University and company laboratories want to study walking and handling with a machine of human size, in rooms built for people. They need a full-size walking humanoid robot: two legs, two arms with five-fingered hands, a trunk and a head. It walks and turns on level indoor floors, squats to pick things up, and works at ordinary benches.

It always works under the laboratory's wheeled safety hoist, whose two ropes end in hooks for 20 mm eyes. The hoist holds the robot when its power is off. An operator walks behind and must be able to stop it by hand. People work close by, so no cable may hang outside. It must be switched on and charged without opening anything.

The maker is a small robot workshop. Assembly is by hand at benches, and the volume does not carry hardened mould tools.

| Target or limit | Value |
|---|---|
| Yearly volume | 50 |
| Standing height | 1.5 to 1.9 m |
| Width, arms hanging | 600 mm at most |
| Mass with battery | 65 kg at most |
| Payload | 2 kg in each hand, at full reach |
| Reach, shoulder to grip | 560 mm at least |
| Thigh lift forward; knee bend | 95°; 120° at least |
| Walking time on one charge | 2 h, at 240 W on average |
| Supply | 48 V nominal, under 60 V at all times |
| Stop | limb drives dead within 2 s, even with one contact stuck |
| Blow on chest or back | 5 kN, none of it through the battery cells |
| Sight | the floor from 1 m ahead |
| Hoist | either eye alone holds the robot |
| Surroundings | indoors, dry, 10 to 30 °C |

The designer's answer:

**What the body has to carry**

I start from the skeleton. With the ankle axes 65 mm above the floor, a shin of 400, a thigh of 365, 265 from hip to waist and 604 from there to the crown, the robot stands 1,699 mm high. An upper arm of 250 mm, a forearm of 275, 12 between the wrist axes and 104 to the knuckles give 641 mm of reach.

Robots of this height and class weigh about 55 kg. My sum of the pieces is nearer 58 kg, so I use that in the estimates below.

- **Knee.** In a flat-footed squat the shin leans 39°, which puts the knee 400 × sin 39° = 252 mm ahead of the ankle. About 52 kg stands above the knees with full hands: 255 N × 0.252 m = 64 N m a leg.
- **Hip pitch.** With the trunk bent level, 14.4 kg of arms and load at 0.52 m and 11.4 kg of torso at about 0.46 m make 125 N m, or 62 a hip.
- **Hip roll.** On one leg, 32 kg of trunk, arms and load at 90 mm and a 15 kg leg at 180 mm ask for 55 N m.
- **Ankle.** Push-off at the toe with full hands asks for 610 N × 0.14 m = 85 N m.
- **Shoulder.** The payload at full reach makes 12.6 N m and the arm itself about 13.

**Three sizes of one hollow joint**

Cables must stay inside, so every main joint needs a way through its middle. A low-ratio planetary drive would be easy to push back, but at 9:1 a 99 N m knee would need an 11 N m motor. Through a 50:1 strain wave set, a 2.9 N m motor of 85 mm does it. I choose strain wave sets with frameless motors, hollow shafts and, through the bore, a tube that turns with the output. An encoder ring on the shaft and one on that tube face the driver board at the rear.

| Module | Diameter × length, mm | Rated / peak, N m | Joints |
|---|---|---|---|
| Large, four | 112 × 105 | 99 / 330 | hip pitch, knee |
| Medium, seven | 86 (108 over its screw lugs) × 82 | 48 / 127 | hip roll, hip yaw, waist, shoulder pitch |
| Small, twelve | 62 × 68 | 25 / 56 | other arm joints above the wrist, ankles |

Hip roll exceeds its rating by 7 N m on one leg. In walking each hip carries that about half the time, so the effective load is 55 / √2 = 39 N m. While the trunk is upright, the waist carries no weight as torque.

I fit no brakes. The robot sinks when power goes, which the hoist allows.

**The hip, where three axes meet**

Pitch first, next to the pelvis, is the familiar order. But two large modules end to end take 210 mm, and the hip centres stand 180 mm apart. So roll comes first, from behind the pelvis, then an upright yaw module, and pitch last inside the thigh. That leaves 43 mm between the two pitch modules.

The price is that hip pitch torque tilts the yaw and roll bearings. The medium module therefore gets the large one's 80 mm race. The hip bracket carries the same torque round a corner through two cheeks, and the fork below it is 14 and 18 mm thick.

The leg frames are milled from 7075. Castings would need patterns for only fifty or a hundred of each a year. The thigh is a channel 44 mm deep and 64 wide, with zigzag ribs against twist and 17 mm rings at both ends. Its edges are hollowed where an ankle crank swings in a deep kneel.

**Light ends to the limbs**

Two medium modules at the ankle would weigh 3.5 kg, low on a swinging leg, and give 48 N m. Instead two small ones, 1.4 kg together, sit in the calf and drive the heel by rods. With 36 mm cranks and a 39 mm heel lever they give 2 × 25 × 39 / 36 = 54 N m in pitch and 121 at peak. Pulling in opposite directions, 26.6 mm from the middle, they give 37 and 83 in roll. A steel cross joins shin and foot.

The wrist repeats this. Two small modules there would add 1.4 kg at half a metre, about 7 N m at a shoulder that is already full. Two 68 g linear servos of 120 N on levers of 20 and 17 mm give 4.8 and 4.1 N m. The payload needs 2.3.

Each finger has its own 12 mm servo in the palm, the thumb in its base, and a link that bends the outer joint with the inner. Five fingers and a thumb swing make six drives a hand. In all there are 39 driven axes.

**Trunk, stop and supply**

Two 8 mm side plates, a waist plate and a neck plate make a box of 6061. A 3 mm tray in front braces it and carries computer and power board. A 10 Ah pack with 13 cells in series slides in from the back on two nylon rails. Two 7075 bows under the shells and a ribbed guard behind the pack lead blows into the side plates. Two catches on the side plates hold the pack home by rubber pads. The guard's window leaves key and charging socket free.

The stop button sits in a well on the back. Each of its two contacts holds one of two relays in series. The computer crouches the robot, and one second later both relays drop by their own timers. Braking energy returns to the pack. Above 57.8 V a chopper burns it in a resistor on the tray.

Each limb has one chain of 48 V and data, from socket to socket through the bores: 5.5 mm cable through 13 mm in the upper leg, 3 mm through 9 or more in the arm. Plus, minus and the data pair each have a plug of their own, at most 5.5 mm across, so a finished cable threads through. At each wrist and thumb base, though, the hand's leads cross about 20 mm in the open. The brief forbids that, so both gaps need a soft boot.

**Skins for fifty robots a year**

Most covers are printed in PA12. The trunk shells are printed in tough resin, one piece each. Thigh and shin shells are long hollow sleeves, which rotational moulding gives without a core. They are nylon 3 mm thick, routed open, with a bonded rib that takes screws from behind. The shoe is pressed rubber.

Motors, reducers, bearings, servos, battery, computer, camera and rod ends are bought.

**Putting it together**

Modules are built and calibrated on the bench. Hips and waist go on the pelvis, then the legs, then the torso box. Head and arms follow, each cable threaded before the next joint closes. To change the pack, guard and door come off together with four M4 screws, and each of the two catches with one more. A finger comes out with its servo, and comes off that when its shaft is unclipped and driven out.

**Check against the brief**

- **Height, width, reach:** met, with 1,699 mm, about 515 mm and 641 mm.
- **Mass:** met on paper, 55 to 58 kg. The larger pack below adds 2.9 × 0.5 = 1.5 kg and the front guard about 0.5, which makes about 60; to be weighed.
- **Payload:** met at shoulder pitch (26 of 48 N m), elbow (about 13 of 25) and, with the hand straight, the wrist. At one end of its 45° flex the wrist gives only 2 × 120 N × 9.3 mm = 2.2 N m, which load and hand use up entirely, so a longer lever has to be worked out and that end is to be tested. With the arm straight out sideways, shoulder roll needs about 26 N m against 25 rated, so that hold is short-term only. Fingers carry the load at the middle joint (0.19 of 0.2 N m). At the tips of straight fingers it takes 0.52, since the link bends both joints together. That is past the 0.5 peak, so that case is missed. The controller has a load set down when a finger needs over 0.2 N m for more than moments, at the tips 2 × 0.2 / 0.52 = 0.77 kg. The middle joint has only 0.01 N m to spare, so the even share among four fingers is to be tested. I ask the buyer whether that, and a short hold sideways, will do.
- **Thigh lift and knee bend:** met, 110° and 135°. In the deepest flat-footed squat, though, the shoulder is still 65 + 311 − 38 + 505 = 843 mm up, so the knuckles stop 0.2 m above the floor. A balanced stoop that picks things up from there isn't shown yet and has to be worked out.
- **Two hours:** 480 Wh / 240 W is exactly two hours, with no reserve; to be tested. Worn to 80 %, the pack gives 384 Wh / 240 W = 1.6 h, so an aged one misses the target. It must grow to 15 Ah, which then still gives 576 Wh / 240 W = 2.4 h. Its size, with the rails, guard and door round it, and its peak current have to be worked out.
- **Under 60 V:** 54.6 V full, chopper at 57.8 V; to be tested under hard braking.
- **Stop:** 1 s by design, with either relay enough; to be tested.
- **Blow:** I estimate 370 MPa in the guard and 230 in the bows at 5 kN, against a yield of 503; to be tested. Over the 192 mm between its feet, and with its ribs' edges 10 mm from the neutral line, the guard then bends 370 × 192² / (12 × 71,700 × 10) = 1.6 mm. Pads between it and the pack would press on the cells, so the catches hold the pack, and 3 mm stay free behind it. An edge between two ribs would strike a panel that stood out through the guard's plate, so key and socket lie flush in the pack's back, about 41 mm inside the door and within a finger's reach. Something slim enough for the guard's window, 60 × 30 mm, would still reach the pack, so that case is missed, and a cover for the window has to be worked out. The robot must still be switched on and charged without opening anything, so key and socket have to move onto the outside of that cover, with a lead to the pack. In front only one bow takes a blow, 203 to 225 mm above the waist. A pointed blow lower down meets the computer or the power board, so that case is missed too. A ribbed guard on the side plates must cover both. One as deep as the rear guard, 14 mm, doesn't fit, since the computer's corners leave about 10 mm under the chest shell. Its form, and how far the shell moves out for it, have to be worked out.
- **Sight:** the angle gives about 0.8 m, with the camera 1.58 m up, tilted 35° down and seeing 29° below its axis. But the visor before it is drawn closed, in dark resin, so it needs a clear window, through which the depth image is to be tested.
- **Hoist:** met for the hanging weight, about 64 kg with full hands, since an M8 eye is rated at 140 kg, and its 20 mm opening suits the hooks; a fall into the ropes is to be tested.
- **Volume and surroundings:** no piece needs a hardened mould. Motor heat at 30 °C is to be tested.

Three weak spots remain. I estimate about 180 MPa in the hip bracket at 280 N m, where anodised 7075 endures 100 to 150, so it goes on the fatigue rig first. A momentary 330 N m at hip pitch tilts the yaw and roll bearings about 5 % past their allowed moment. Against both, the controller caps hip pitch at 280 × 100 / 180 = 155 N m, well over the squat's 62. That rests on the estimated 180 MPa with nothing to spare, so the rig must confirm it, and it may cost quick recovery steps. And with full ankle pitch and roll together the rods clear their surroundings by less than 1 mm, so each is set to the nearest half turn. That still leaves 0.3 mm either way, so a tolerance sum must show them free, or the controller must narrow that corner.

The model that follows doesn't have the larger pack, the front guard, the window's cover, the clear visor window, the boots or the longer wrist lever yet. I hold back its release until all six are made.

design.py (build123d, millimetres) builds the pieces and their assembly, and ends with product, the parts list, where each made piece names the folder of its shop programs. Its other words: bodies: what moves as one, the first standing still; joins: how the copies of a body hold; joints: a tree, each at 0 in the pose drawn; loops: pins that close a linkage; couples: gears, screws, belts and cables; cables: drawn only; order: each copy with the way it comes from, and how far; show: about six seconds of the product at work; yearly: how many are made in a year; spec: the ratings, loads, sizes and flows of such a product; drives: what moves each axis; tools: tool points with their payload; balances: it walks, flies, swims or balances. Part 1 of 5:

FILE: design.py
"""Every link has a frame of its own: x forward, y left, z up when the robot stands with its arms hanging.
Sided pieces are drawn for the left (side = 1) and mirrored for the right (side = -1)."""

import math
from dataclasses import dataclass
from functools import cache

from build123d import *


LEFT, RIGHT = 1, -1
SIDES = {"right": RIGHT, "left": LEFT}
X, Y, Z = Vector(1, 0, 0), Vector(0, 1, 0), Vector(0, 0, 1)

# ---------------------------------------------------------------- skeleton
HIP_Y = 90  # hip centres from the middle
ROLL_Z = 124  # hip roll axes above the hip centres
THIGH = 365
SHIN = 400
ANKLE_Z = 65  # ankle axes above the floor
WAIST_Z = 265  # waist flange above the hip centres
SHOULDER_Y = 200
SHOULDER_Z = 255  # shoulder centres above the waist flange
UPPER_ARM = 250
FOREARM = 275
WRIST_OFFSET = 12  # between the two wrist axes

PELVIS_AT, PELVIS_LEAN, PELVIS_TURN = (13, 0, 807), -2.3, -4
WAIST_TURN, WAIST_RANGE = -5, (-45, 45)
POSE = {
    "hip roll": (-1, -2), "hip yaw": (-5, 2), "hip pitch": (-26.4, -1), "knee": (32.8, 35.5), "ankle pitch": (-23.5, -15.3), "ankle roll": (0, 2),
    "shoulder pitch": (62, -14), "shoulder roll": (13, 11), "arm yaw": (0, -46), "elbow": (-100, -100), "forearm roll": (-28, -19),
    "wrist tilt": (3, 3), "wrist flex": (-5, 15), "finger": (72, 77), "thumb swing": (28, 62), "thumb": (34, 22),
}
# Each range is free between the joint's own links. The controller narrows it where a limb would meet the trunk or another limb, as a straight,
# hanging arm does when it swings inward
RANGES = {  # what the controller allows
    "hip roll": (-20, 40), "hip yaw": (-45, 45), "hip pitch": (-110, 30), "knee": (0, 135), "ankle pitch": (-39, 39), "ankle roll": (-15, 15),
    "shoulder pitch": (-170, 160), "shoulder roll": (-22, 140), "arm yaw": (-150, 150), "elbow": (-131, 15), "forearm roll": (-90, 90),
    "wrist tilt": (-35, 35), "wrist flex": (-45, 45), "finger": (0, 90), "thumb swing": (0, 90), "thumb": (0, 90),
}
HIP_PITCH_CAP = 155  # N m that the controller allows there, to spare the hip bracket

# ---------------------------------------------------------------- screws and fits
# Cap screws are of class 12.9 and button screws of 10.9; every thread in metal gets medium thread locker
CLEAR = {2: 2.4, 3: 3.4, 4: 4.5, 5: 5.5, 6: 6.6}
DEEP_CLEAR = 5.5  # for the long tapping screws that pass a leg's frame
COUNTERBORE = {2: 4.4, 3: 6, 4: 8, 5: 9.5, 6: 11}
PITCH = {2: 0.4, 3: 0.5, 4: 0.7, 5: 0.8, 6: 1, 8: 1.25}
SLIP = 0.04  # off a pilot or a bonded seat
BOND = 0.02  # play of a seat that retaining compound holds true
PRESS = 0.02  # under an m6 pin that is pressed into metal
BEARING_FIT = 0.01  # k5 on the shaft
HUB_FIT = 0.01  # off the bore of a wave generator, which takes its shaft by a cold press
PIN_FIT = 0.03  # under a knurled pin that is pressed into a reamed hole in nylon
LEAD_IN = 0.4


# ---------------------------------------------------------------- joint modules
@dataclass(frozen=True)
class Socket:
    """A header with a mouth at each end. Plus, minus and the data pair each have a keyed plug of their own,
    5.5 across at most, so that a finished cable threads through every tube and grommet, one plug after the other.
    Its short legs are soldered by reflow and end inside the board, so that nothing stands out toward a rotor."""

    name: str
    across: float
    along: float
    high: float
    pins: tuple  # x, y and hole of plus, minus and, on the trunk socket, a light plus for the thinner cable that follows
    pairs: tuple  # y of each data pair


BUS_SOCKET = Socket("Bus socket", 14, 14, 5.5, ((-4.5, 0, 2.4), (4.5, 0, 2.4)), (-4, -2))
TRUNK_SOCKET = Socket("Trunk socket", 22, 20, 7, ((-7, 0, 3.2), (7, 0, 3.2), (-3, 7, 2)), (-2.5, 2.5))
SERVO_SOCKET = Socket("Servo socket", 11, 8, 5, ((-3.5, 0, 1.2), (3.5, 0, 1.2)), (0,))  # one mouth and one four-pole plug


@dataclass(frozen=True)
class Module:
    """A hollow joint module. Its output face lies on z = 0, the rest behind it along -z."""

    name: str
    d: float  # over the reducer
    nose: float  # pilot that the link's ring sits on
    flange: float  # mounting face behind the output face
    race: float  # width of the crossed roller bearing
    web: float  # thickness of the output ring in front of the cup
    spline: float  # width of the circular spline
    cup: float  # over the flexspline
    output: float  # over the output ring, and the circle of its rollers
    spigot: float
    dowel: float
    bore: float  # clear way for the cables
    case_screws: tuple  # circle, thread, length
    output_screws: tuple
    tie_screws: tuple
    ring: tuple  # radius and thickness of the ring that holds the case
    disc: tuple  # the same of the disc on the output
    motor: tuple  # stator diameter, stack, end winding, stator bore, rotor bore, bare rim
    body: float  # over the motor housing
    fins: int
    bearing: tuple  # number, bore, diameter, width
    seal: tuple  # bore, diameter and width of the lip seal between rotor shaft and cable tube
    circlip: tuple  # DIN 471: thickness, groove diameter, groove width
    rings: tuple  # the motor's and the output's encoder ring: bore, diameter, master and nonius track, pole pairs
    socket: Socket
    size: int  # of the strain wave set
    ratio: int
    motor_rating: tuple  # N m rated, N m peak, rpm
    rating: tuple  # N m rated and peak at the output; the large reducer bears its peak only for moments, and 280 again and again
    grams: tuple  # outer ring, output ring, circular spline, flexspline, wave generator, stator, magnets, bearing

    @property
    def gear(self):
        """The length of the reducer."""
        return self.web - CUP_SEAT + CUP_LENGTH * self.cup + REGISTER + 1

    @property
    def output_depth(self):
        """Of the threads in the output ring."""
        _, thread, length = self.output_screws
        return length - self.disc[1] + thread + 1

    @property
    def floor_z(self):
        return -self.gear - BULKHEAD

    @property
    def hub_z(self):
        """The front of the wave generator's hub, where its circlip lies."""
        return self.floor_z + self.bearing[3] + HUB

    @property
    def seal_z(self):
        return self.stack_z + 1

    @property
    def flat_y(self):
        """The flat by which the rotor shaft drives the wave generator."""
        return 0.45 * self.bearing[1]

    @property
    def stack_z(self):
        return self.floor_z - 1 - self.motor[2]

    @property
    def board_z(self):
        return self.stack_z - self.motor[1] - self.motor[2] - 1.5

    @property
    def encoder_z(self):
        return self.board_z + ENCODER_GAP

    @property
    def back_z(self):
        return self.board_z - BOARD - COVER


BULKHEAD, BOARD, COVER, COVER_FLOOR = 2, 1.6, 7.5, 1.5
ENCODER_GAP, ENCODER_RING, SPIGOT_HEIGHT, REGISTER = 1.5, 2, 2, 1.5
BOLTS, TIES = 6, 3
CUP_LENGTH, CUP_BOSS, CUP_SEAT, CUP_WALL = 0.5, 3, 2, 0.6  # a full-length cup is half its diameter long; its boss lies in a seat in the output ring
HUB, SHAFT_END, FLAT_LENGTH = 8, 2.8, 9.3
BOARD_PIN, BOARD_PIN_HOLE, BOARD_PIN_LENGTH, BOARD_PIN_ANGLES = 2, 2.05, 6, (30, 150)
BOARD_FLAT = 2.5  # off the medium board's rim, where the cable bends down from the socket
FIN_PITCH, FIN_GROOVE = 6, 4
SMALL = Module(
    "Small", d=62, nose=49, flange=11, race=10, web=10, spline=9, cup=43, output=42, spigot=16, dowel=2.5, bore=9,
    case_screws=(56, 3, 12), output_screws=(33, 4, 10), tie_screws=(56, 3, 40), ring=(32, 6), disc=(23, 7),
    motor=(50, 14, 4, 35, 26, 1.6), body=62, fins=0, bearing=(3802, 15, 24, 7), size=17, ratio=80,
    seal=(11, 17, 4), circlip=(1, 14.3, 1.1), rings=((23, 36, 26.1, 33.3, 32), (11, 22, 20.4, 12.4, 16)), socket=BUS_SOCKET,
    motor_rating=(0.42, 1.2, 3800), rating=(25, 56), grams=(138, 81, 85, 24, 45, 113, 49, 10),
)
MEDIUM = Module(  # it has the large module's bearing, laid round its cup, because hips and waist take that module's torque as a tilting moment
    "Medium", d=86, nose=92, flange=20, race=13, web=8, spline=11, cup=63, output=80, spigot=22, dowel=4, bore=13,
    case_screws=(100, 4, 20), output_screws=(50, 5, 10), tie_screws=(78, 4, 45), ring=(54, 14), disc=(32, 9),
    motor=(70, 18, 5, 51, 40, 2), body=86, fins=4, bearing=(3805, 25, 37, 10), size=25, ratio=50,
    seal=(15, 24, 5), circlip=(1.2, 23.9, 1.3), rings=((30, 44, 40.7, 32.7, 32), (15, 29, 26.1, 18.9, 32)), socket=TRUNK_SOCKET,
    motor_rating=(1.25, 3.5, 2400), rating=(48, 127), grams=(360, 285, 210, 56, 126, 273, 113, 32),
)
LARGE = Module(
    "Large", d=112, nose=92, flange=24, race=13, web=13, spline=14, cup=81, output=80, spigot=22, dowel=5, bore=13,
    case_screws=(102, 5, 25), output_screws=(68, 6, 14), tie_screws=(93, 4, 55), ring=(57, 17), disc=(42, 10),
    motor=(85, 26, 5.5, 63, 51, 2.2), body=100, fins=5, bearing=(3805, 25, 37, 10), size=32, ratio=50,
    seal=(15, 24, 5), circlip=(1.2, 23.9, 1.3), rings=((41, 56, 52.2, 45, 64), (15, 29, 26.1, 18.9, 32)), socket=TRUNK_SOCKET,
    motor_rating=(2.9, 9.4, 3100), rating=(99, 330), grams=(465, 365, 445, 97, 267, 505, 212, 32),
)
MODULES = (SMALL, MEDIUM, LARGE)
LEAD_HOLE, BATTERY_HOLE = 2.4, 5

# ---------------------------------------------------------------- frames
ROLL_FACE = -57  # hip roll outputs behind the hip centres
YAW_FACE = 76  # hip yaw outputs above the hip centres
CHEEK_Y, CHEEK_TOP = 31, 7  # the hip bracket's two cheeks, from the yaw axis and above the roll axis
LEG_FACE = 36  # hip pitch and knee outputs outside the leg's middle
FORK_PLATE, FORK_LEG, FORK_CORNER = 14, 18, 80  # the hip fork's two thicknesses, and the x + y at which its corners clear the pelvis
PLATE_GROOVE, LEG_GROOVE, SHIN_GROOVE, GROOVE_HALF = 8.5, 6.5, 4.5, 3  # the blind grooves in which the cables lie
ROOT = 6.2  # radius in the frames' loaded corners
SHOULDER_FACE = 106  # shoulder pitch outputs from the middle
ARM_FACE = 33  # shoulder roll and elbow outputs from the arm's middle
KNUCKLE_DROP = 48  # from those axes down to the next output
BRACKET_BACKING, KNUCKLE_BACKING, ELBOW_BACKING = 5, 4, 2  # what shoulder bracket, knuckle and upper arm are thicker than a small module's disc and ring
CAP_EARS = [(0, 36), (33, -18)]  # on the knuckle's ring, for the shoulder cap's inner tabs
CRADLE = ((19, 28.5), (21, 24))  # steps of the channel round an arm's module: from this half width on, a flange rises to this y
CRADLE_HALF, CRADLE_RELIEF = 26, 13
COLUMN_BACK, COLUMN_FRONT, COLUMN_HALF = ROLL_FACE - MEDIUM.flange, -58, 33
WAIST_SKIRT_Z, WAIST_WALL, COLUMN_SCREWS = 195, 3, [(y, z) for y in (-25, 25) for z in (202, 237)]
CABLE_WAY_Z = 181  # the leg cables pass the column here
SIDE_PLATE_Y, SIDE_PLATE, TORSO_HALF = 92, 8, 50
NECK_PLATE_Z, NECK_PLATE, NECK_HALF = 310, 8, 38
FOOT_SCREWS_X, TOP_SCREWS_X = (-40, -14, 14, 40), (-33, 33)
EYE_AT = (-5, 82, 340)
TRAY, BATTERY_SCREWS_Z, BACK_SCREWS_Z = 3, (70, 150), (36, 195)
COMPUTER_Z, POWER_Z, POWER_BOARD, STANDOFF, TRAY_WAY_Z = 158, 70, (170, 64), 6, 111
POWER_PLUGS = {  # along the power board's lower and upper edge
    "right leg": (-52, -22), "waist": (0, -25), "brake": (26, -25), "left leg": (52, -22),
    "right arm": (-66, 25), "stop": (-28, 25), "battery minus": (-8, 25), "battery plus": (8, 25), "computer": (44, 25), "left arm": (66, 25),
}
POWER_SOCKETS = {name: TRUNK_SOCKET if "leg" in name else BUS_SOCKET for name in POWER_PLUGS if "battery" not in name}
DATA_PLUG = (-47, 26)  # five CAN buses, and the relays' commands and read-back
RELAY, RELAYS_AT, RELAY_PINS = (30, 30, 27), [(16, 1), (-16, 1)], [(-11, -10, 1.3), (11, -10, 1.3), (-8, 8, 5), (8, 8, 5)]  # coil, then contact
TRAY_TOP, TONGUE_HALF, TONGUE_TOP, RESISTOR_Z, RESISTOR_FOOT = 202, 34, 272, 244, 2.5
RESISTOR_SCREWS = [(20 * end, RESISTOR_Z + 10.7 * end) for end in (1, -1)]
THERMOSTAT_Z, THERMOSTAT_EAR = RESISTOR_Z + 17, 0.7  # behind the resistor's upper edge, so that its screws pass the foot
THERMOSTAT_SCREWS = [(y, THERMOSTAT_Z) for y in (-12, 12)]
TRAY_WAYS = {name: (y, TRAY_WAY_Z if z > 0 else 25) for name, (y, z) in POWER_PLUGS.items() if name != "computer"}
GROMMETS = [at for name, at in TRAY_WAYS.items() if "battery" not in name]
BATTERY_POLES = [at for name, at in TRAY_WAYS.items() if "battery" in name]
BATTERY_BACK, BATTERY_FRONT, BATTERY_HALF, BATTERY_HIGH, BATTERY_Z = -64, 34, 80, 132, 110
RAIL_PLAY, RAIL_SCREWS = 0.3, [(x, z) for x in (-42, 42) for z in (-62, 62)]
GUARD, GUARD_RIB, GUARD_DEPTH, GUARD_GAP = 3, 4, 14, 3  # the plate behind the battery, and the free way in which it bends
CATCH, CATCH_HALF, CATCH_TIP, CATCH_Z, CATCH_NOTCH, BATTERY_PAD = 3, 6, 69, 126, 9, (8, 10)  # the catches that hold the pack home, each by a rubber pad in a notch
BOW_Z, BOW_WIDTH, BOW_CREST, BOW, BOW_FOOT, BOW_SCREWS_Z = 214, 22, 105, 11, 8, (-6, 6)  # the two bows that take a fall on the chest or the back
DOCK_FLANGE, DOCK_SCREWS = 2.5, [(y, TRAY_WAY_Z - 14) for y in (-11, 11)]
COMPUTER_SCREWS = [(y, COMPUTER_Z + z) for y in (-66, 66) for z in (-30, 30)]
POWER_SCREWS = [(y, POWER_Z + z) for y, z in ((-80, -27), (-80, 27), (80, -27), (80, 27), (-31, -27), (31, 27))]
THIGH_HALF, THIGH_INSIDE, THIGH_FLANGE, THIGH_RIB, THIGH_RIB_ANGLE = 32, -15, 4, 3, 42  # the thigh's channel
CRANK_WAY, CRANK_WAY_DEPTH = 46.5, 12  # radius and depth of the hollow in the thigh's edge that the upper ankle crank sweeps when the robot kneels
SHIN_NECK, DOG_LEG = 12, (-9, 42, -76.5, -58.5)  # thickness at the knee; back, front, underside and top of the bar from there to the bone
BONE_HALF, BONE_BACK, BONE_FRONT = 16, -12, 24  # the shin's bone
CALF_DRIVES = {"upper": (-9, 21, -110), "lower": (10, -21, -183)}  # middle of each output face
CRANK, HEEL_LEVER = 36, 39
HEEL_HALF = 18
ROD_BOLT, ROD_BALL, BALL_WIDTH, BALL_WASHER, ROD_NUT = 8, 15.9, 14, 1.6, 4  # each ball is clamped onto a hardened washer with 20 N m
ROD_CENTRES = {"upper": 291, "lower": 218}
ROD_END, ROD_THREAD = 36, 12  # ball centre to the end of the shank; thread engaged
CROSS = (44, 24, 22)
ANKLE_PIN, BUSH, BUSH_FLANGE, EAR = 10, 12, 1, 8
SOLE, FOOT_PLATE = 6, 7
WRIST_LEVER = (20, -17)  # the wrist servos' lower balls, across and toward the palm
WRIST_ANCHOR, WRIST_BALL_Z, WRIST_PIN = (-11, -140), -4, 4
ANCHOR_BALL, ANCHOR_BALL_WIDTH, WRIST_BALL, WRIST_BALL_WIDTH, WRIST_BALL_NECK = 8, 8, 11, 12, 5.6  # the lower balls' long necks let their eyes tilt 40 degrees
WRIST_HALF = WRIST_LEVER[0] - WRIST_BALL_WIDTH / 2
WRIST_SLEEVE = (4.1, 6, 2 * WRIST_HALF)  # bore, diameter and length of the steel tube on which one bolt clamps both lower balls
STALK_HALF, STALK_DEPTH, STRAP_Y = 7, 8, SMALL.d / 2 + 0.5
FOREARM_BOARD, FOREARM_BOARD_Z, FOREARM_BOARD_SCREWS = (54, 48), -185.5, [(0, -20.5), (0, 20.5)]
FOREARM_PLUGS = {"bus": (19.5, 15), "upper wrist": (-19.5, 15), "lower wrist": (19.5, -13), "hand": (-19.5, -13)}
FOREARM_SOCKETS = {name: BUS_SOCKET if name == "bus" else SERVO_SOCKET for name in FOREARM_PLUGS}
CONVERTER = (22.9, 33, 10)  # a DOSA sixteenth brick; its pins are plus, enable and minus in, minus and plus out
CONVERTER_PINS = [(7.62, 13.97, 1.3), (0, 13.97, 1.3), (-7.62, 13.97, 1.3), (-7.62, -13.97, 1.9), (7.62, -13.97, 1.9)]

# ---------------------------------------------------------------- hand
KNUCKLE_Z = -104
FINGERS = {"index": 30, "middle": 10, "ring": -10, "little": -30}
PHALANX, FINGERTIP, FINGER_WIDTH, FINGER_GAP, FINGER_ROUND = 38, 34, 18, 12, 6.5
LINK_STUD, LINK_PIN = (-5.4, 3), (3.4, 4.8)  # the curl link's pivots on the servo and on the outer phalanx
LINK, LINK_X, LINK_PIVOT, FINGER_PIN, PIN_LOBE = 1.2, 4.3, 2, 3, 3.5
KEY, KEY_END, KEY_LENGTH, HORN = 3, 2.5, 19.6, 1.5  # the square shaft through each knuckle, its round ends, and the steel horn on each side
KEY_CLIP, KEY_GROOVE = (1.9, 4.5, 0.5), 0.55  # DIN 6799: groove diameter, outside and thickness; the groove's width
KEY_SQUARE = FINGER_WIDTH - 2 * KEY_CLIP[2]
THUMB_AT, THUMB_REACH, THUMB_DROP, THUMB_SPLAY = (36, -2, -44), 17, 42, 22  # it curls toward its swing axis, so that, swung out, it faces the fingers
GRIP, FINGER_PAD, PALM_PAD = 2, (9, 14), (52, 12)  # rubber pads on the inside of the hand
CONTROLLER_Z = -58

# ---------------------------------------------------------------- skin
WALL = 2.5
ROTO_WALL, ROUTER_R, BOND_LINE = 3, 9, 0.5  # of the rotomoulded shells: wall, inside corners of the routed edges, polyurethane under a rib
INSERT, INSERT_LENGTH, STOP_FLOOR = 4, 6, 3.5
SEAM, SEAM_DEPTH = 1.2, 0.8
# Rows: height, back, front, inner side, outer side, fullness (2 is an ellipse; a pair is for back and front).
TORSO_ROWS = [
    (-116, -90, 102, -111, 111, 3), (-50, -91, 104, -114, 114, 3), (0, -92, 106, -118, 118, (3, 2.8)), (75, -100, 108, -129.5, 129.5, (3.1, 2.7)),
    (135, -108, 110, -138.5, 138.5, (3.2, 2.8)), (195, -113, 117, -144.5, 144.5, (3.3, 3)), (245, -110, 106, -145, 145, 3.4),
    (285, -96, 88, -145, 145, 3.5), (310, -77, 67, -142, 142, 3.3),
    (324, -66, 57, -126, 126, 2.8), (333, -60, 52, -96, 96, 2.4), (344, -57, 49, -64, 64, 2.2), (358, -56, 48, -49, 49, 2.2),
]
HEAD_ROWS = [
    (358.5, -56, 48, -49, 49, 2.2), (368, -57, 56, -47, 47, 2.2), (380, -59, 82, -48, 48, 2.1), (411, -66, 96, -56, 56, 2.2),
    (447, -85, 99, -67, 67, 2.2), (493, -104, 93, -76, 76, 2.2), (530, -103, 81, -74, 74, 2.2), (565, -81, 63, -60, 60, 2.1),
    (590, -52, 40, -39, 39, 2), (601, -29, 19, -21, 21, 2), (604, -13, 3, -7, 7, 2),
]
SPINE_ROWS = [  # the rear housing between and above its pods; the front half is cut off
    (80, -100, -18, -66, 66, 3), (98, -128, 10, -84, 84, 3.4), (124, -142, 24, -92, 92, 4.4), (150, -137, 19, -88, 88, 3.8),
    (172, -133, 15, -78, 78, 3.4), (190, -131, 13, -59, 59, 4), (212, -128, 10, -53, 53, 4.4), (230, -117, -1, -51, 51, 4.2),
]
THIGH_ROWS = [
    (-434, -42, 42, -73, 59, 5), (-395, -59, 59, -76, 61, 5.6), (-365, -65, 65, -76.5, 62, 5.8), (-320, -65, 67, -75.5, 62, 4.6),
    (-250, -66, 72, -68, 62, 3.2), (-165, -72, 80, -66, 66, 2.9), (-95, -79, 83, -70, 71, (3, 3.3)), (-45, -78, 78, -75.5, 73, (3.8, 4.4)),
    (0, -71, 70, -76.5, 71, 5.1), (40, -55, 58, -76, 68, 5), (86, -28, 38, -73, 65, 4.4),
]
SHIN_ROWS = [
    (-426, -30, 25, -30, 30, 3.4), (-380, -33, 32, -31, 31, 3.2), (-310, -40, 41, -36, 36, 3), (-240, -50, 49, -48, 48, 3.6),
    (-190, -60, 55, -54, 54, 4.8), (-120, -67, 59, -54, 54, 5.2), (-60, -63, 63, -54, 54, 4.8), (-10, -60, 67, -54, 54, 4.6),
    (25, -56, 63, -54, 54, 4.6), (45, -48, 52, -54, 54, 4.6), (64, -36, 30, -53, 53, 4.6),
]
UPPER_ARM_ROWS = [
    (-288, -12, 12, -38, 42, 3.6), (-280, -24, 24, -42, 45, 3.8), (-266, -34, 34, -43, 46, 4), (-250, -38, 38, -43, 46, 4),
    (-215, -40, 39, -43, 46, 3.2), (-165, -44, 44, -44, 46, 2.5), (-111, -46, 46, -46, 46, 2),
]
FOREARM_ROWS = [
    (-286, -25, 25, -22, 20, 3.2), (-238, -33.5, 33.5, -30, 26, 3.2), (-200, -37, 37, -33, 34, 2.7), (-140, -42, 41, -38, 43, 2.4), (-90, -41, 41, -39, 44, 2.3),
    (-50, -39, 39, -39, 43, 2.3), (-24, -38, 38, -39, 42, 2.3),
]
CUFF_END, WRIST_ARCH = -238, (0, -252, 24)  # the forearm's shells end here; the wrist's housing runs on
HAND_ROWS = [(-108, -40, 40, -12, 15, 5), (-85, -41.5, 41.5, -14, 20, 4), (-55, -41, 42, -15, 22, 3.2), (-30, -32, 33, -15, 19, 2.8), (-14, -19, 19, -13, 13, 2.6)]
THUMB_ROWS = [(10, -9, 9, -9, 9, 2.8), (30, -10.5, 10.5, -11, 11, 2.3), (45, -9.5, 9.5, -10, 10, 2.2), (52, -6.5, 6.5, -6.5, 6.5, 2), (54.5, -2, 2, -2, 2, 2)]
# The shoe's rows run from heel to toe: length, right side, left side, underside (it is cut off at the sole), top, fullness.
SHOE_ROWS = [
    (-80, -9, 9, -76, -42, 2.6), (-74, -24, 24, -93, -25, 3), (-56, -37, 37, -112, -6, 3.4), (0, -40, 40, -116, -2, 3.6), (45, -41, 41, -108, -10, 2.8),
    (85, -42, 42, -92, -26, 2.6), (118, -36, 36, -81, -37, 2.6), (139, -23, 23, -75, -43, 2.8), (146, -9, 9, -70, -48, 2.6),
]
LAST_ROWS = [  # the shoe's hollow
    (-70, -21, 21, -92, -26, 3), (-54, -34, 34, -109, -9, 3.4), (0, -37, 37, -113, -5, 3.6), (45, -38, 38, -105, -13, 2.8),
    (85, -39, 39, -89, -29, 2.6), (117, -33, 33, -78, -40, 2.6), (136, -21, 21, -72, -46, 2.8),
]
SHOE_MOUTH = [(-46, -23, 10), (10, -17, 16), (26, 0, 16), (10, 17, 16), (-46, 23, 10)]
# The shoulder's sections fan round the armpit: inner end (y, z), outer end (y, z), back, front, fullness.
SHOULDER_ROWS = [
    (-65, -54, -38, 75.5, -66.5, 66.5, 2), (-57, -63, -8, 73, -67, 65, 2.1), (-51, -68, 28, 56, -66, 61, 2.2), (-48, -72, 55, 13, -61, 56, 2.3),
    (-47, -78, 57, -40, -54, 52, 2.2), (-46, -90, 51, -80, -48, 48, 2.1), (-46, -110, 46, -110, -46, 46, 2),
]
SHOULDER_REST, SHOULDER_BACK_R, SHOULDER_GAP = 12, 63, 1  # the roll at which the dome's rim lies true in the arm hole; the dome's back, which does not roll
ARM_HOLE, ARM_HOLE_Y, ARM_FLARE = 67, 146, (100, 86, 72)  # the chest flares to each arm hole from an oval: its y, half length and half height
BELLY_SEAM_Z, ARM_SEAM_X = 6.5, -16
HEM_CREASE = (-86, -84, -75, -56, -41, -35, -32, -29, -26, -29, -40, -42, -42)  # below it the belly's hem turns inward: heights at even steps from front to back
HEM_SLOPE = 0.6
THIGH_SCREWS_Z, SHIN_SCREWS, CALF_SCREWS = (-103, -156, -209, -262), ((-8, -68), (-12, -225), (-12, -255), (-12, -320)), ((-45, -140), (-27, -201))
ARM_SCREWS_Y, ARM_SCREWS_Z, FOREARM_SCREWS_Z = 10, (-140, -154), (-156, -215)
BELLY_SCREWS = [(x, y) for x in (-22, 36) for y in (-104, 104)]
CALF_VENT = [(-2, -148, 1.5), (-2, -174, 1.5)]
SHOULDER_RECESS = (-26, 4, -4, 24)  # on the front cover: from and to in y, then in z
COLLAR_SCREWS = [(-5, -34), (-5, 34)]
CHEST_SCREW_Z, CHEST_POSTS = 18, [(-80, 196), (80, 196)]
CHEST_HATCH, APRON_SLOT = (-24, 18, 92, 126), [(-20, -93, 2), (20, -93, 2)]  # on the right side: from and to in x, then in z; across the apron
MAST, MAST_BEND, MAST_X, MAST_TOE, MAST_HALF, MAST_TOP, HOOD_SCREWS_Z, CAMERA_Z = 6, 9, -27, 13, 24, 530, (420, 520), 485
MAST_SCREWS = [(1, -14), (1, 14)]
CAMERA_SCREWS, CAMERA_TILT = [(-15, CAMERA_Z - 25), (15, CAMERA_Z - 25)], 35
MAST_THREADS = [*CAMERA_SCREWS, *[(0, z) for z in HOOD_SCREWS_Z]]


# ================================================================ features
def polar(radius, degrees):
    return radius * math.cos(math.radians(degrees)), radius * math.sin(math.radians(degrees))


def spot(at, way, toward=None):
    """A place whose z points along way, and whose -y points toward."""
    return (Plane(at, z_dir=way) if toward is None else Plane(at, x_dir=way.cross(toward), z_dir=way)).location


def circle_of(count, diameter, z=0.0, start=0.0):
    return [Pos(*polar(diameter / 2, start + 360 * k / count), z) for k in range(count)]


def anticlockwise(corners):
    area = sum(a[0] * b[1] - a[1] * b[0] for a, b in zip(corners, [*corners[1:], corners[0]]))
    return list(corners) if area >= 0 else list(corners)[::-1]


def outline(corners):
    """The face inside a belt laid round corners (u, v) and circles (u, v, radius); a negative radius is a hollow."""
    circles = [(Vector(c[0], c[1]), c[2] if len(c) > 2 else 0) for c in anticlockwise(corners)]
    if len(circles) == 1:
        return Face(Wire([Edge.make_circle(circles[0][1], Plane(circles[0][0]))]))
    runs, edges = [], []
    for (a, ra), (b, rb) in zip(circles, circles[1:] + circles[:1]):
        out = (b - a).normalized().rotate(Axis.Z, -math.degrees(math.acos((ra - rb) / (b - a).length)))
        runs.append((a + out * ra, b + out * rb))
    for (start, end), (following, _) in zip(runs, runs[1:] + runs[:1]):
        edges.append(Edge.make_line(start, end))
        if (following - end).length > 1e-6:
            edges.append(Edge.make_tangent_arc(end, end - start, following))
    return Face(Wire(edges))


def filleted(points, radius=0):
    """The corners of a polygon, rounded; a third number is a corner's own radius."""
    points, corners = anticlockwise(points), []
    for k, point in enumerate(points):
        before, here, after = (Vector(*p[:2]) for p in (points[k - 1], point, points[(k + 1) % len(points)]))
        r, a, b = point[2] if len(point) > 2 else radius, (before - here).normalized(), (after - here).normalized()
        centre = here + (a + b) * (r / abs(a.cross(b).Z))
        corners.append((centre.X, centre.Y, math.copysign(r, b.cross(a).Z)))
    return corners


def oblong(u0, u1, v0, v1, radius=0):
    return filleted([(u0, v0), (u1, v0), (u1, v1), (u0, v1)], radius)


def both_ways(half):
    """The whole of an outline that is symmetric about u = 0."""
    return [*half, *[(-c[0], *c[1:]) for c in half[::-1] if c[0]]]


def prism(axis, start, end, corners):
    """An outline in (y, z), (x, z) or (x, y), extruded along "x", "y" or "z"."""
    plane, way = {"x": (Plane.YZ, X), "y": (Plane.XZ, Y), "z": (Plane.XY, Z)}[axis]
    return Solid.extrude(Pos(way * start) * (plane * outline(corners)), way * (end - start))


def pad(axis, start, end, corners):
    add(prism(axis, start, end, corners))


def pocket(axis, start, end, corners):
    add(prism(axis, start, end, corners), mode=Mode.SUBTRACT)


def trim(axis, start, end, corners):
    add(prism(axis, start, end, corners), mode=Mode.INTERSECT)


def posts(diameter, height, spots, mode=Mode.ADD):
    with Locations(*spots):
        Cylinder(diameter / 2, height, align=(Align.CENTER, Align.CENTER, Align.MIN), mode=mode)


def holes(diameter, depth, spots):
    with Locations(*spots):
        Cylinder(diameter / 2, depth, align=(Align.CENTER, Align.CENTER, Align.MAX), mode=Mode.SUBTRACT)


def tapped(thread, depth, spots):
    """Blind threads, drilled three pitches deeper."""
    holes(thread, depth, spots)
    holes(thread - PITCH[thread], depth + 3 * PITCH[thread], spots)


def raised(spots, height):
    return [s * Pos(0, 0, height) for s in spots]


def flipped(spots):
    return [s * Rot(180, 0, 0) for s in spots]


def turned(*profile):
    """Revolves a profile of (diameter, z) about z."""
    revolve(Face(Wire.make_polygon([(d / 2, 0, z) for d, z in profile])), Axis.Z)


def tube(inner, outer, start, end):
    turned((inner, start), (outer, start), (outer, end), (inner, end))


def handed(side):
    """Mirrors the left piece in hand into the right one."""
    if side == RIGHT:
        mirror(about=Plane.XZ, mode=Mode.REPLACE)


def sided(spots, side):
    """The same places on the other side of the robot."""
    def image(v):
        return Vector(v.X, side * v.Y, v.Z)

    return [spot(image(s.position), image(s.z_axis.direction), image(-s.y_axis.direction)) for s in spots]


def eased(rows, count):
    """Rows at even steps, on curves that pass through the given ones and never overshoot them."""
    steps = [math.hypot(*sorted(abs(v - u) for u, v in zip(a[:6], b[:6]))[-3:]) for a, b in zip(rows, rows[1:])]
    rates = [[(v - u) / h for u, v in zip(a, b)] for a, b, h in zip(rows, rows[1:], steps)]
    slopes = [rates[0], *([2 * p * q / (p + q) if p * q > 0 else 0 for p, q in zip(a, b)] for a, b in zip(rates, rates[1:])), rates[-1]]
    out = []
    for i in range(count):
        s, k = i * sum(steps) / (count - 1), 0
        while k < len(steps) - 1 and s > steps[k]:
            s, k = s - steps[k], k + 1
        t, h = s / steps[k], steps[k]
        out.append([(1 + 2 * t) * (1 - t) ** 2 * a + t * (1 - t) ** 2 * h * p + t * t * (3 - 2 * t) * b + t * t * (t - 1) * h * q
                    for a, b, p, q in zip(rows[k], rows[k + 1], slopes[k], slopes[k + 1])])
    return out


@cache
def lofted(rows, under):
    rows = [r if len(r) == 7 else (r[3], r[0], r[4], r[0], r[1], r[2], r[5]) for r in rows]
    rows = [(*r[:6], *(r[6] if isinstance(r[6], tuple) else (r[6], r[6]))) for r in rows]
    around, net, wires = 28, [], []
    for y0, z0, y1, z1, x0, x1, *full in eased(rows, 2 * len(rows)):
        ways = [polar(1, 225 + 360 * k / around) for k in range(around)]
        rim = [Vector(c, s) * (abs(c) ** n + abs(s) ** n) ** (-1 / n) for c, s in ways for n in [full[c > 0]]]
        net.append([Vector(x0 + x1 + (x1 - x0) * p.X, y0 + y1 + (y1 - y0) * p.Y, z0 + z1 + (z1 - z0) * p.Y) / 2 for p in rim])
    for i, loop in enumerate(net):
        square, points = (loop[7] - loop[0]).cross(loop[14] - loop[0]).normalized(), []
        for k, p in enumerate(loop):
            across, along = loop[(k + 1) % around] - loop[k - 1], net[min(i + 1, len(net) - 1)][k] - net[max(i - 1, 0)][k]
            level, normal = square.cross(across).normalized(), along.cross(across).normalized()
            lean = normal.dot(level)
            flat = i in (0, len(net) - 1) or rows[0][1] != rows[0][3]  # end sections and fanned ones stay in their planes
            points.append(p + (level / max(abs(lean), 0.5) if flat else normal * math.copysign(1, lean)) * under)
        wires.append(Wire([Edge.make_spline(points, periodic=True, parameters=list(range(around + 1)))]))
    return Solid.make_loft(wires)


def skin(rows, under=0.0):
    """The smooth solid lofted through the rows, or the one that lies so far under its surface."""
    return lofted(tuple(rows), under)


def engrave(floor, axis, start, end, corners):
    """Sinks an outline into a curved shell, down to the solid floor."""
    add(prism(axis, start, end, corners).cut(floor), mode=Mode.SUBTRACT)


def hollow_skin(rows, boss_d=0, bosses=()):
    """A shell of even wall, with bosses that rise from their spots to the wall."""
    with BuildPart(mode=Mode.PRIVATE) as room:
        add(skin(rows, WALL))
        if bosses:
            posts(boss_d, 150, bosses, Mode.SUBTRACT)
    return skin(rows).cut(room.part)


# ================================================================ joint modules
def case_spots(m):
    return circle_of(BOLTS, m.case_screws[0], m.ring[1] - m.flange)


def output_spots(m):
    return circle_of(BOLTS, m.output_screws[0], m.disc[1] - m.output_screws[1])


def tie_spots(m):
    return flipped(circle_of(TIES, m.tie_screws[0], m.back_z + m.tie_screws[1], 90))


def board_pin_spots(m, z):
    return [Pos(*polar(m.tie_screws[0] / 2, angle), z) for angle in BOARD_PIN_ANGLES]


def socket_y(m):
    return -(m.bore + m.socket.along) / 2 - 7.5


def pilot_bore(diameter, depth, at, lead_in=True):
    posts(diameter, depth, [at], Mode.SUBTRACT)
    if lead_in:
        with Locations(at):
            Cone(diameter / 2 + LEAD_IN, diameter / 2, LEAD_IN, align=(Align.CENTER, Align.CENTER, Align.MIN), mode=Mode.SUBTRACT)


def phase_lead(m):
    """Place and diameter of the hole for the stator's middle lead; the other two lie a quarter turn to each side.
    The small stator's leads rise straight from its end winding, well outside the encoder ring."""
    return (2.4, m.motor[0] / 2 - 3.8, 1.3) if m is SMALL else (4, m.motor[0] / 2 - 10.2, LEAD_HOLE)


def case_seat(m, at, lead_in=True):
    """The pilot bore and bolt circle by which a link holds a module's case."""
    pilot_bore(m.nose, m.ring[1], at * Pos(0, 0, -m.flange), lead_in)
    holes(CLEAR[m.case_screws[1]], m.ring[1], [at * s for s in case_spots(m)])


def output_seat(m, at, cable_way=0, backing=0, groove=0):
    """The spigot bore, dowel hole, counterbored bolt circle and cable slot or groove of a link on a module's output."""
    circle, thread, _ = m.output_screws
    thick, bolts = m.disc[1] + backing, [at * s for s in output_spots(m)]
    pilot_bore(m.spigot, thick, at)
    holes(m.dowel, thick, [at * Pos(0, circle / 2, thick)])
    holes(CLEAR[thread], m.disc[1] - thread, bolts)
    posts(COUNTERBORE[thread], thread + backing, bolts, Mode.SUBTRACT)
    if cable_way:
        add(at * prism("z", thick - (groove or thick), thick, [(0, 0, GROOVE_HALF), (0, -cable_way, GROOVE_HALF)]), mode=Mode.SUBTRACT)


def make_outer_ring(m):
    """Fixed ring of the reducer's sealed crossed roller bearing, with the mounting flange or its lugs."""
    # A gear maker builds the unit to order round a full-length high-torque cup set of his catalogue, with its own bolt circles.
    # Its teeth, rollers, outer lip seal and inner screws are left out
    circle, thread, length = m.case_screws
    race, back, nose, way = m.output + 0.2, m.spline - m.gear, m.nose - SLIP, max(m.cup + 2, m.output - 6)
    with BuildPart() as ring:
        turned((race, -1), (nose - 1, -1), (nose, -1.5), (nose, back), (way, back), (way, -m.race), (race, -m.race))
        if m.body > m.nose:
            tube(way, m.body, -m.flange, back)
        if circle > m.body:
            for k in range(BOLTS):
                pad("z", back, -m.flange, [(*polar(r, 360 * k / BOLTS), thread) for r in (m.nose / 2 + 1, circle / 2)])
        holes(thread, length - m.ring[1] + 2, circle_of(BOLTS, circle, -m.flange))
    return ring.part


def make_output_ring(m):
    """Turning ring of that bearing: the output flange, with its spigot, its dowel and the seat of the cup."""
    circle, thread, _ = m.output_screws
    spigot, seat = m.spigot - SLIP, m.bore + 2
    with BuildPart() as ring:
        turned((m.bore, 0.5), (m.bore + 3, SPIGOT_HEIGHT), (spigot - 1, SPIGOT_HEIGHT), (spigot, SPIGOT_HEIGHT - 0.5), (spigot, 0), (m.output, 0),
               (m.output, -m.race), (seat, -m.race), (seat, 0), (m.bore, 0))
        holes(m.cup + 2, m.race, [Pos(0, 0, -m.web)])
        posts(cup_boss(m) + SLIP, CUP_SEAT, [Pos(0, 0, -m.web)], Mode.SUBTRACT)
        holes(thread, m.output_depth, circle_of(BOLTS, circle))
        posts(m.dowel - SLIP, 3, [Pos(0, circle / 2)])
    return ring.part


def make_circular_spline(m):
    circle, thread, _ = m.tie_screws
    teeth, register = m.cup + 0.4, m.cup + 3
    with BuildPart() as spline:
        turned((teeth, m.spline - m.gear), (m.d, m.spline - m.gear), (m.d, -m.gear), (register, -m.gear), (register, REGISTER + 0.2 - m.gear), (teeth, REGISTER + 0.2 - m.gear))
        holes(thread, m.spline, circle_of(TIES, circle, m.spline - m.gear, 90))
    return spline.part


def cup_boss(m):
    return 0.6 * m.cup


def make_flexspline(m):
    boss, front, rim, inside = cup_boss(m), CUP_SEAT - m.web, REGISTER + 1 - m.gear, m.cup - 2 * CUP_WALL
    floor = front - CUP_BOSS
    with BuildPart() as cup:
        turned((m.bore + 3, front), (boss, front), (boss, floor + CUP_WALL), (m.cup, floor + CUP_WALL), (m.cup, rim), (inside, rim), (inside, floor), (m.bore + 3, floor))
    return cup.part


def make_wave_generator(m):
    """The dished plug with its flexible bearing; its hub lies between the rotor bearing's inner ring and a circlip."""
    _, shaft, seat, width = m.bearing
    hub, rim, over = m.floor_z + width, REGISTER + 1 - m.gear, m.cup - 1.6
    with BuildPart() as plug:
        turned((shaft - HUB_FIT, hub), (shaft + 2.6, hub), (shaft + 2.6, hub + 2), (seat + 7, hub + 2), (seat + 7, rim), (over, rim), (over, m.spline - m.gear),
               (seat + 12, hub + 5), (shaft + 7, hub + 5), (shaft + 7, m.hub_z), (shaft - HUB_FIT, m.hub_z))
        pad("z", hub + 2, m.hub_z, oblong(-shaft / 4, shaft / 4, m.flat_y + BOND, shaft / 2))
    return plug.part


def housing_profile(m):
    """Outside and inside of the motor housing, each from the reducer's end to the board's."""
    (_, _, seat, width), stator, rim = m.bearing, m.motor[0] + 0.05, m.motor[5]
    front, register, c = m.floor_z + width + 1, m.cup + 3 - SLIP, LEAD_IN
    outside = [(seat + 5, front), (seat + 5, REGISTER - m.gear), (register - 2 * c, REGISTER - m.gear), (register, REGISTER - c - m.gear), (register, -m.gear),
               (m.body, -m.gear), (m.body, m.board_z)]
    inside = [(seat - 3, front), (seat - 3, front - 1), (seat + BOND, front - 1), (seat + BOND, m.floor_z + c), (seat + 2 * c, m.floor_z),
              (stator - rim, m.floor_z), (stator - rim, m.stack_z), (stator, m.stack_z), (stator, m.board_z + c), (stator + 2 * c, m.board_z)]
    return outside, inside


def fin_grooves(m):
    """Root diameter and the two flanks of each groove between the cooling fins."""
    return [(m.motor[0] + 3, -m.gear - 5 - FIN_PITCH * k, -m.gear - 5 - FIN_GROOVE - FIN_PITCH * k) for k in range(m.fins)]


def make_motor_housing(m):
    outside, inside = housing_profile(m)
    with BuildPart() as housing:
        turned(*outside, *inside[::-1])
        for root, front, back in fin_grooves(m):
            with BuildSketch(Plane.XY.offset(back)):
                Circle(m.body)
                Circle(root / 2, mode=Mode.SUBTRACT)
            extrude(amount=front - back, mode=Mode.SUBTRACT)
        holes(CLEAR[m.tie_screws[1]], m.tie_screws[2], tie_spots(m))
        for diameter, depth in ((BOARD_PIN - PRESS, BOARD_PIN_LENGTH / 2), (BOARD_PIN - 0.2, BOARD_PIN_LENGTH / 2 + 0.7)):
            posts(diameter, depth, board_pin_spots(m, m.board_z), Mode.SUBTRACT)
    return housing.part


def shaft_profile(m):
    """Outside and inside of the hollow rotor shaft, each from the wave generator's end to the encoder's."""
    bore, (_, seal, seal_width), c = m.bearing[1], m.seal, LEAD_IN
    journal, seat, front, collar, back = bore + BEARING_FIT, m.motor[4] - SLIP, m.hub_z + SHAFT_END, m.stack_z + 2, m.encoder_z + ENCODER_RING
    way, bell, recess, mouth = bore - 3 - (bore > 20) * 2, m.motor[4] - 6, m.motor[4] - 2, m.seal_z - seal_width - c
    outside = [(journal - 2 * c, front), (journal, front - c), (journal, m.floor_z), (bore + 2.6, m.floor_z), (bore + 2.6, m.floor_z - 1), (seat + 3, m.floor_z - 1),
               (seat + 3, collar), (seat, collar), (seat, back + c / 2), (seat - c, back)]
    inside = [(way, front), (way, m.seal_z), (seal, m.seal_z), (seal, mouth + c), (seal + 2 * c, mouth), (bell, mouth),
              (bell, back + ENCODER_RING + 0.5), (recess, back + ENCODER_RING + 0.5), (recess, back)]
    return outside, inside


def make_rotor_shaft(m):
    outside, inside = shaft_profile(m)
    _, groove, width = m.circlip
    with BuildPart() as shaft:
        turned(*outside, *inside[::-1])
        with BuildPart(mode=Mode.SUBTRACT):
            tube(groove, groove + 4, m.hub_z, m.hub_z + width)
        pocket("z", outside[0][1] - FLAT_LENGTH, outside[0][1], oblong(-20, 20, m.flat_y, 20))
    return shaft.part


def make_circlip(m):
    thick, groove, _ = m.circlip
    with BuildPart() as clip:
        tube(groove, m.bearing[1] + 4, 0, thick)
        pocket("z", 0, thick, oblong(-1, 1, 0, groove))
    return clip.part


def make_shaft_seal(m):
    """Turns with the rotor shaft; its lip runs on the cable tube and keeps the reducer's grease from the encoders and the board."""
    bore, over, width = m.seal
    lip = bore - BOND
    with BuildPart() as seal:
        turned((over, 0), (over, -width), (bore + 1, -width), (lip, -1.4), (lip, -1), (bore + 2, -0.5), (bore + 2.5, 1 - width), (over - 2, 1 - width), (over - 2, 0))
    return seal.part


def tube_profile(m):
    over, c, front, back = m.bore + 2 - BOND, LEAD_IN, 0, m.encoder_z
    return ([(over - 2 * c, front), (over, front - c), (over, back + 2 * c), (over - 2 * c, back)],
            [(m.bore + 0.6, front), (m.bore, front - 0.3), (m.bore, back + 0.3), (m.bore + 0.6, back)])


def make_cable_tube(m):
    """Keeps the cables off the spinning shaft, and brings the output's angle back to the board."""
    outside, inside = tube_profile(m)
    with BuildPart() as liner:
        turned(*outside, *inside[::-1])
    return liner.part


def make_stator(m):
    over, stack, coil, bore, _, rim = m.motor
    with BuildPart() as stator:
        tube(bore, over, m.stack_z, m.stack_z - stack)
        tube(bore + 2.6, over - 2 * rim, m.stack_z + coil, m.stack_z - stack - coil)
    return stator.part


def make_magnet_rotor(m):
    _, stack, _, gap, bore, _ = m.motor
    with BuildPart() as rotor:
        tube(bore, gap - 1.2, m.stack_z + 2, m.stack_z - stack - 2)
    return rotor.part


def make_bearing_race(m, outer):
    _, bore, over, width = m.bearing
    balls = (bore + over) / 2
    with BuildPart() as race:
        tube(*((balls + 0.1, over) if outer else (bore, balls - 0.1)), m.floor_z, m.floor_z + width)
    return race.part


def make_encoder_ring(m, on_rotor):
    """Two tracks of fine poles on a steel back with a hub. Their field dies out within 2 mm, so that neither ring reaches the other's chip."""
    bore, over = m.rings[not on_rotor][:2]
    hub_bore, hub = (max(bore, m.motor[4] - 4), m.motor[4] - 2 - BOND) if on_rotor else (bore, bore + 2)
    with BuildPart() as ring:
        tube(bore, over, m.encoder_z, m.encoder_z + ENCODER_RING)
        tube(hub_bore, hub, m.encoder_z + ENCODER_RING, m.encoder_z + 2 * ENCODER_RING)
    return ring.part


def make_driver_board(m):
    """Its parts face the cover; it lies turned over about y, so that its holes meet the tie screws and the two pins that centre it."""
    x, y, lead = phase_lead(m)
    with BuildPart() as board:
        tube(m.bore + 1, m.body, 0, BOARD)
        if m is MEDIUM:
            pocket("z", 0, BOARD, oblong(-m.body, m.body, -m.body, BOARD_FLAT - m.body / 2))
        holes(CLEAR[m.tie_screws[1]], BOARD, circle_of(TIES, m.tie_screws[0], BOARD, 90))
        holes(BOARD_PIN_HOLE, BOARD, board_pin_spots(m, BOARD))
        for u, v, hole in m.socket.pins:
            holes(hole, BOARD, [Pos(u, socket_y(m) + v, BOARD)])
        holes(lead, BOARD, [Rot(0, 0, turn) * Pos(x, y, BOARD) for turn in (-90, 0, 90)])
    return board.part


def make_socket(kind):
    """With its plugs: 48 V and CAN in, and on to the next module."""
    with BuildPart() as socket:
        pad("z", 0, kind.high, oblong(-kind.across / 2, kind.across / 2, -kind.along / 2, kind.along / 2))
        for x in (-2.5, 2.5):  # the keyways beside the data plug
            pocket("z", kind.high - 1, kind.high, oblong(x - 0.4, x + 0.4, -kind.along, kind.along))
    return socket.part


def lacing_holes(m):
    """For the lacing that ties the cable to the cover, so that its twist does not reach the plugs."""
    return [(end * (m.socket.across / 2 + 6), socket_y(m) + m.socket.along / 2 + 2) for end in (1, -1)]


def make_rear_cover(m):
    """Clamps the board by its rim, and takes the heat of its copper planes there."""
    circle, thread, _ = m.tie_screws
    rim_z, half = m.back_z + COVER, m.socket.across / 2 + 1.5
    with BuildPart() as cover:
        pad("z", m.back_z, rim_z, [(0, 0, m.body / 2)])
        holes(m.motor[0] - 2, COVER - COVER_FLOOR, [Pos(0, 0, rim_z)])
        pocket("z", m.back_z, rim_z, oblong(-half, half, -m.body, m.bore / 2 + 1, 4.5))
        for k in range(TIES):
            pocket("z", m.back_z, m.back_z + thread, [(*polar(r, 90 + 360 * k / TIES), COUNTERBORE[thread] / 2) for r in (circle / 2, m.body)])
        holes(CLEAR[thread], COVER, tie_spots(m))
        holes(BOARD_PIN + 0.1, COVER, board_pin_spots(m, rim_z))
        holes(CLEAR[thread], COVER_FLOOR, [Pos(x, y, m.back_z + COVER_FLOOR) for x, y in lacing_holes(m)])
    return cover.part


# ================================================================ frames
# Where the modules' output faces lie on the links that hold their cases (_CASE) and on those that they turn (_OUT).
WAIST_CASE, WAIST_OUT = spot((0, 0, WAIST_Z), Z, -X), spot((0, 0, 0), Z, X)
ROLL_CASES = {side: spot((ROLL_FACE, side * HIP_Y, ROLL_Z), X, -side * Y) for side in (LEFT, RIGHT)}
ROLL_OUT = spot((ROLL_FACE, 0, 0), X, Z)

YAW_CASE, YAW_OUT = spot((0, 0, YAW_FACE - ROLL_Z), -Z, -X), spot((0, 0, YAW_FACE), -Z, Y)
PITCH_CASE, PITCH_OUT = spot((0, LEG_FACE, 0), Y, -Z), spot((0, LEG_FACE, 0), Y, Z)
KNEE_CASE, KNEE_OUT = spot((0, LEG_FACE, -THIGH), Y, Z), spot((0, LEG_FACE, 0), Y, (-Z).rotate(Axis.Y, 45))
CALF_CASES = {name: spot(at, Y * math.copysign(1, at[1]), Z) for name, at in CALF_DRIVES.items()}
SHOULDER_CASE, SHOULDER_OUT = spot((0, SHOULDER_FACE, SHOULDER_Z), Y, -Z), spot((0, SHOULDER_FACE - SHOULDER_Y, 0), Y, -X)
BRACKET_OUT = spot((-ARM_FACE, 0, 0), -X, -Y)
KNUCKLE_CASE, KNUCKLE_OUT = spot((-ARM_FACE, 0, 0), -X, -Z), spot((0, 0, -KNUCKLE_DROP), Z, X)
ARM_CASE = spot((0, 0, -KNUCKLE_DROP), Z, Y.rotate(Axis.Z, 120))  # its socket looks out of the channel's open side
ELBOW_OUT = spot((0, ARM_FACE, -UPPER_ARM), Y, Z)

WAIST_RING_Z, WAIST_COVER_SCREWS = WAIST_Z - MEDIUM.flange, 58.5
PELVIS_COVER_SPOTS = [spot((COLUMN_BACK, y, 96), -X) for y in (-20, 20)]
PELVIS_NOSE_SPOTS = [spot((COLUMN_FRONT - 5, 0, z), -X) for z in (107, 144)]
IMU_SPOTS = [spot((COLUMN_BACK, y, 124), -X) for y in (-14, 14)]
COLUMN_SPOTS = [spot((COLUMN_BACK + 8, y, z), -X) for y, z in COLUMN_SCREWS]
WAIST_COVER_SPOTS = [Pos(*polar(WAIST_COVER_SCREWS, a), WAIST_RING_Z + MEDIUM.ring[1]) for a in (-140, 0, 140)]
CAN_SPOTS = [Pos(-36, side * 37.5, CHEEK_TOP) for side in (LEFT, RIGHT)]
DRUM_SPOTS = [spot((THIGH_HALF, y, THIGH_SCREWS_Z[0]), X) for y in (-6, 6)]
HIP_CAP_SPOTS = [spot((x, LEG_FACE + LARGE.disc[1], -19), Y) for x in (-20, 20)]
THIGH_SPOTS = [spot((THIGH_HALF, 0, z), X) for z in THIGH_SCREWS_Z[1:]]
THIGH_REAR_SPOTS = [spot((-THIGH_HALF, 18, z), -X) for z in THIGH_SCREWS_Z[:2]]
KNUCKLE_BACK = SMALL.flange - ARM_FACE - SMALL.ring[1] - KNUCKLE_BACKING
CUFF_SPOTS = [spot((28, y, 3.5 - KNUCKLE_DROP), X) for y in (-8, 8)]  # at the shoulder they hold the front cover
SHOULDER_BACK_SPOTS = [spot((-ARM_FACE - SMALL.disc[1] - BRACKET_BACKING, -34, z), -X) for z in (-14, 14)]
CAP_TAB_SPOTS = [spot((SMALL.flange - ARM_FACE, y, z), X) for y, z in CAP_EARS]
ARMPIT_SPOTS = [spot((x, -SMALL.disc[0], 4.4 - KNUCKLE_DROP), -Y) for x in (-12, 8)]
KNUCKLE_SPOTS = [*CUFF_SPOTS, *ARMPIT_SPOTS]
RAIL_AT = Pos(0, 0, BATTERY_Z + RAIL_PLAY)
RAIL_SPOTS = [RAIL_AT * spot((x, SIDE_PLATE_Y + SIDE_PLATE, z), Y) for x, z in RAIL_SCREWS]
GUARD_X, CATCH_X = BATTERY_BACK - GUARD_GAP, BATTERY_BACK + CATCH_NOTCH - GRIP
DOOR_SPOTS, GUARD_SPOTS = ([spot((GUARD_X - GUARD, side * (SIDE_PLATE_Y + SIDE_PLATE / 2), z), -X) for side in (LEFT, RIGHT) for z in heights]
                           for heights in (BATTERY_SCREWS_Z, [BATTERY_Z]))
BATTERY_PAD_SPOTS = {side: spot((CATCH_X, side * (CATCH_TIP + 5), CATCH_Z), X, -Z) for side in (LEFT, RIGHT)}
CATCH_SPOTS = [spot((CATCH_X - CATCH, side * (SIDE_PLATE_Y + SIDE_PLATE / 2), CATCH_Z), -X) for side in (LEFT, RIGHT)]
BOW_SPOTS = [spot((TORSO_HALF + BOW_FOOT, side * (SIDE_PLATE_Y + SIDE_PLATE / 2), z), X) for side in (LEFT, RIGHT) for z in BOW_SCREWS_Z]
THERMOSTAT_AT = spot((TORSO_HALF, 0, THERMOSTAT_Z), -X, -Z)
FOREARM_BOARD_AT = spot((0, STALK_DEPTH + STANDOFF, FOREARM_BOARD_Z), Y, -Z)
FOREARM_BOARD_SPOTS = [FOREARM_BOARD_AT * Pos(x, y, -STANDOFF) for x, y in FOREARM_BOARD_SCREWS]


def make_pelvis_frame():
    """Two thick rings for the hip roll modules, on a solid column that rises behind the waist module."""
    (radius, thick), crotch, depth = MEDIUM.ring, 84, COLUMN_FRONT - COLUMN_BACK
    with BuildPart() as frame:
        pad("x", COLUMN_BACK, COLUMN_BACK + thick, both_ways([(COLUMN_HALF, crotch - 20, -20), (HIP_Y, ROLL_Z, radius), (COLUMN_HALF + 9, ROLL_Z + radius + 9, -9), (COLUMN_HALF, WAIST_RING_Z)]))
        pad("x", COLUMN_BACK, COLUMN_FRONT, oblong(-COLUMN_HALF, COLUMN_HALF, crotch, WAIST_RING_Z))
        holes(20, depth, [spot((COLUMN_FRONT, 0, CABLE_WAY_Z), X)])
        for at in ROLL_CASES.values():
            case_seat(MEDIUM, at)
        for thread, spots in ((6, COLUMN_SPOTS), (3, PELVIS_NOSE_SPOTS)):
            holes(CLEAR[thread], depth, spots)
            posts(COUNTERBORE[thread], depth, spots, Mode.SUBTRACT)
        tapped(3, 8, [*PELVIS_COVER_SPOTS, *IMU_SPOTS])
    return frame.part


def make_waist_ring():
    """A deep cup over the waist module. Its lid rests on the column, and its flat back is bolted to the column's face."""
    inside, top = MEDIUM.ring[0] + 0.5, WAIST_RING_Z + MEDIUM.ring[1]
    wall = (0, 0, inside + WAIST_WALL)
    with BuildPart() as ring:
        pad("z", WAIST_SKIRT_Z, top, [wall, (COLUMN_FRONT, COLUMN_HALF), (COLUMN_FRONT, -COLUMN_HALF)])
        pad("z", WAIST_RING_Z, top, [(COLUMN_FRONT, COLUMN_HALF), (COLUMN_FRONT - 6, COLUMN_HALF - 6), (COLUMN_FRONT - 6, 6 - COLUMN_HALF), (COLUMN_FRONT, -COLUMN_HALF)])
        pad("z", WAIST_RING_Z, top, [wall, (WAIST_COVER_SCREWS, 0, 4)])
        pocket("z", WAIST_SKIRT_Z, WAIST_RING_Z, [(0, 0, inside)])
        case_seat(MEDIUM, WAIST_CASE, lead_in=False)  # the chamfer on the module's nose leads it in
        holes(6, 28, COLUMN_SPOTS)
        tapped(3, 7, WAIST_COVER_SPOTS)
    return ring.part


def make_hip_bracket():
    """From the roll output to the ring in which the yaw module stands. Two cheeks reach half round that module and carry the hip pitch torque round the corner."""
    (disc, disc_t), (ring, ring_t), half = MEDIUM.disc, MEDIUM.ring, MEDIUM.output / 2
    top, face = YAW_FACE - ROLL_Z + MEDIUM.flange, ROLL_FACE + disc_t
    with BuildPart() as bracket:
        pad("z", top - ring_t, CHEEK_TOP, [(0, 0, ring), (ROLL_FACE, half), (ROLL_FACE, -half)])
        pad("x", ROLL_FACE, face, both_ways([(0, 0, disc), (half - 2, CHEEK_TOP), (half - 2, top - ring_t)]))
        pocket("z", top, CHEEK_TOP, [(0, 0, MEDIUM.nose / 2 + 0.5)])
        pocket("z", top, CHEEK_TOP, oblong(face, 0, -CHEEK_Y, CHEEK_Y, ROOT))
        pocket("y", -ring, ring, filleted([(ring, top), (-8, top, ROOT), (-26, CHEEK_TOP), (ring, CHEEK_TOP)]))
        output_seat(MEDIUM, ROLL_OUT, disc)
        heads = [ROLL_OUT * s for s in output_spots(MEDIUM)]
        posts(COUNTERBORE[5], disc_t, heads, Mode.SUBTRACT)  # on through the cheeks' fillets
        posts(COUNTERBORE[6], disc_t, heads[1:3], Mode.SUBTRACT)  # for a tool stout enough to reach across the ring
        case_seat(MEDIUM, YAW_CASE, lead_in=False)
        tapped(3, 8, CAN_SPOTS)
    return bracket.part
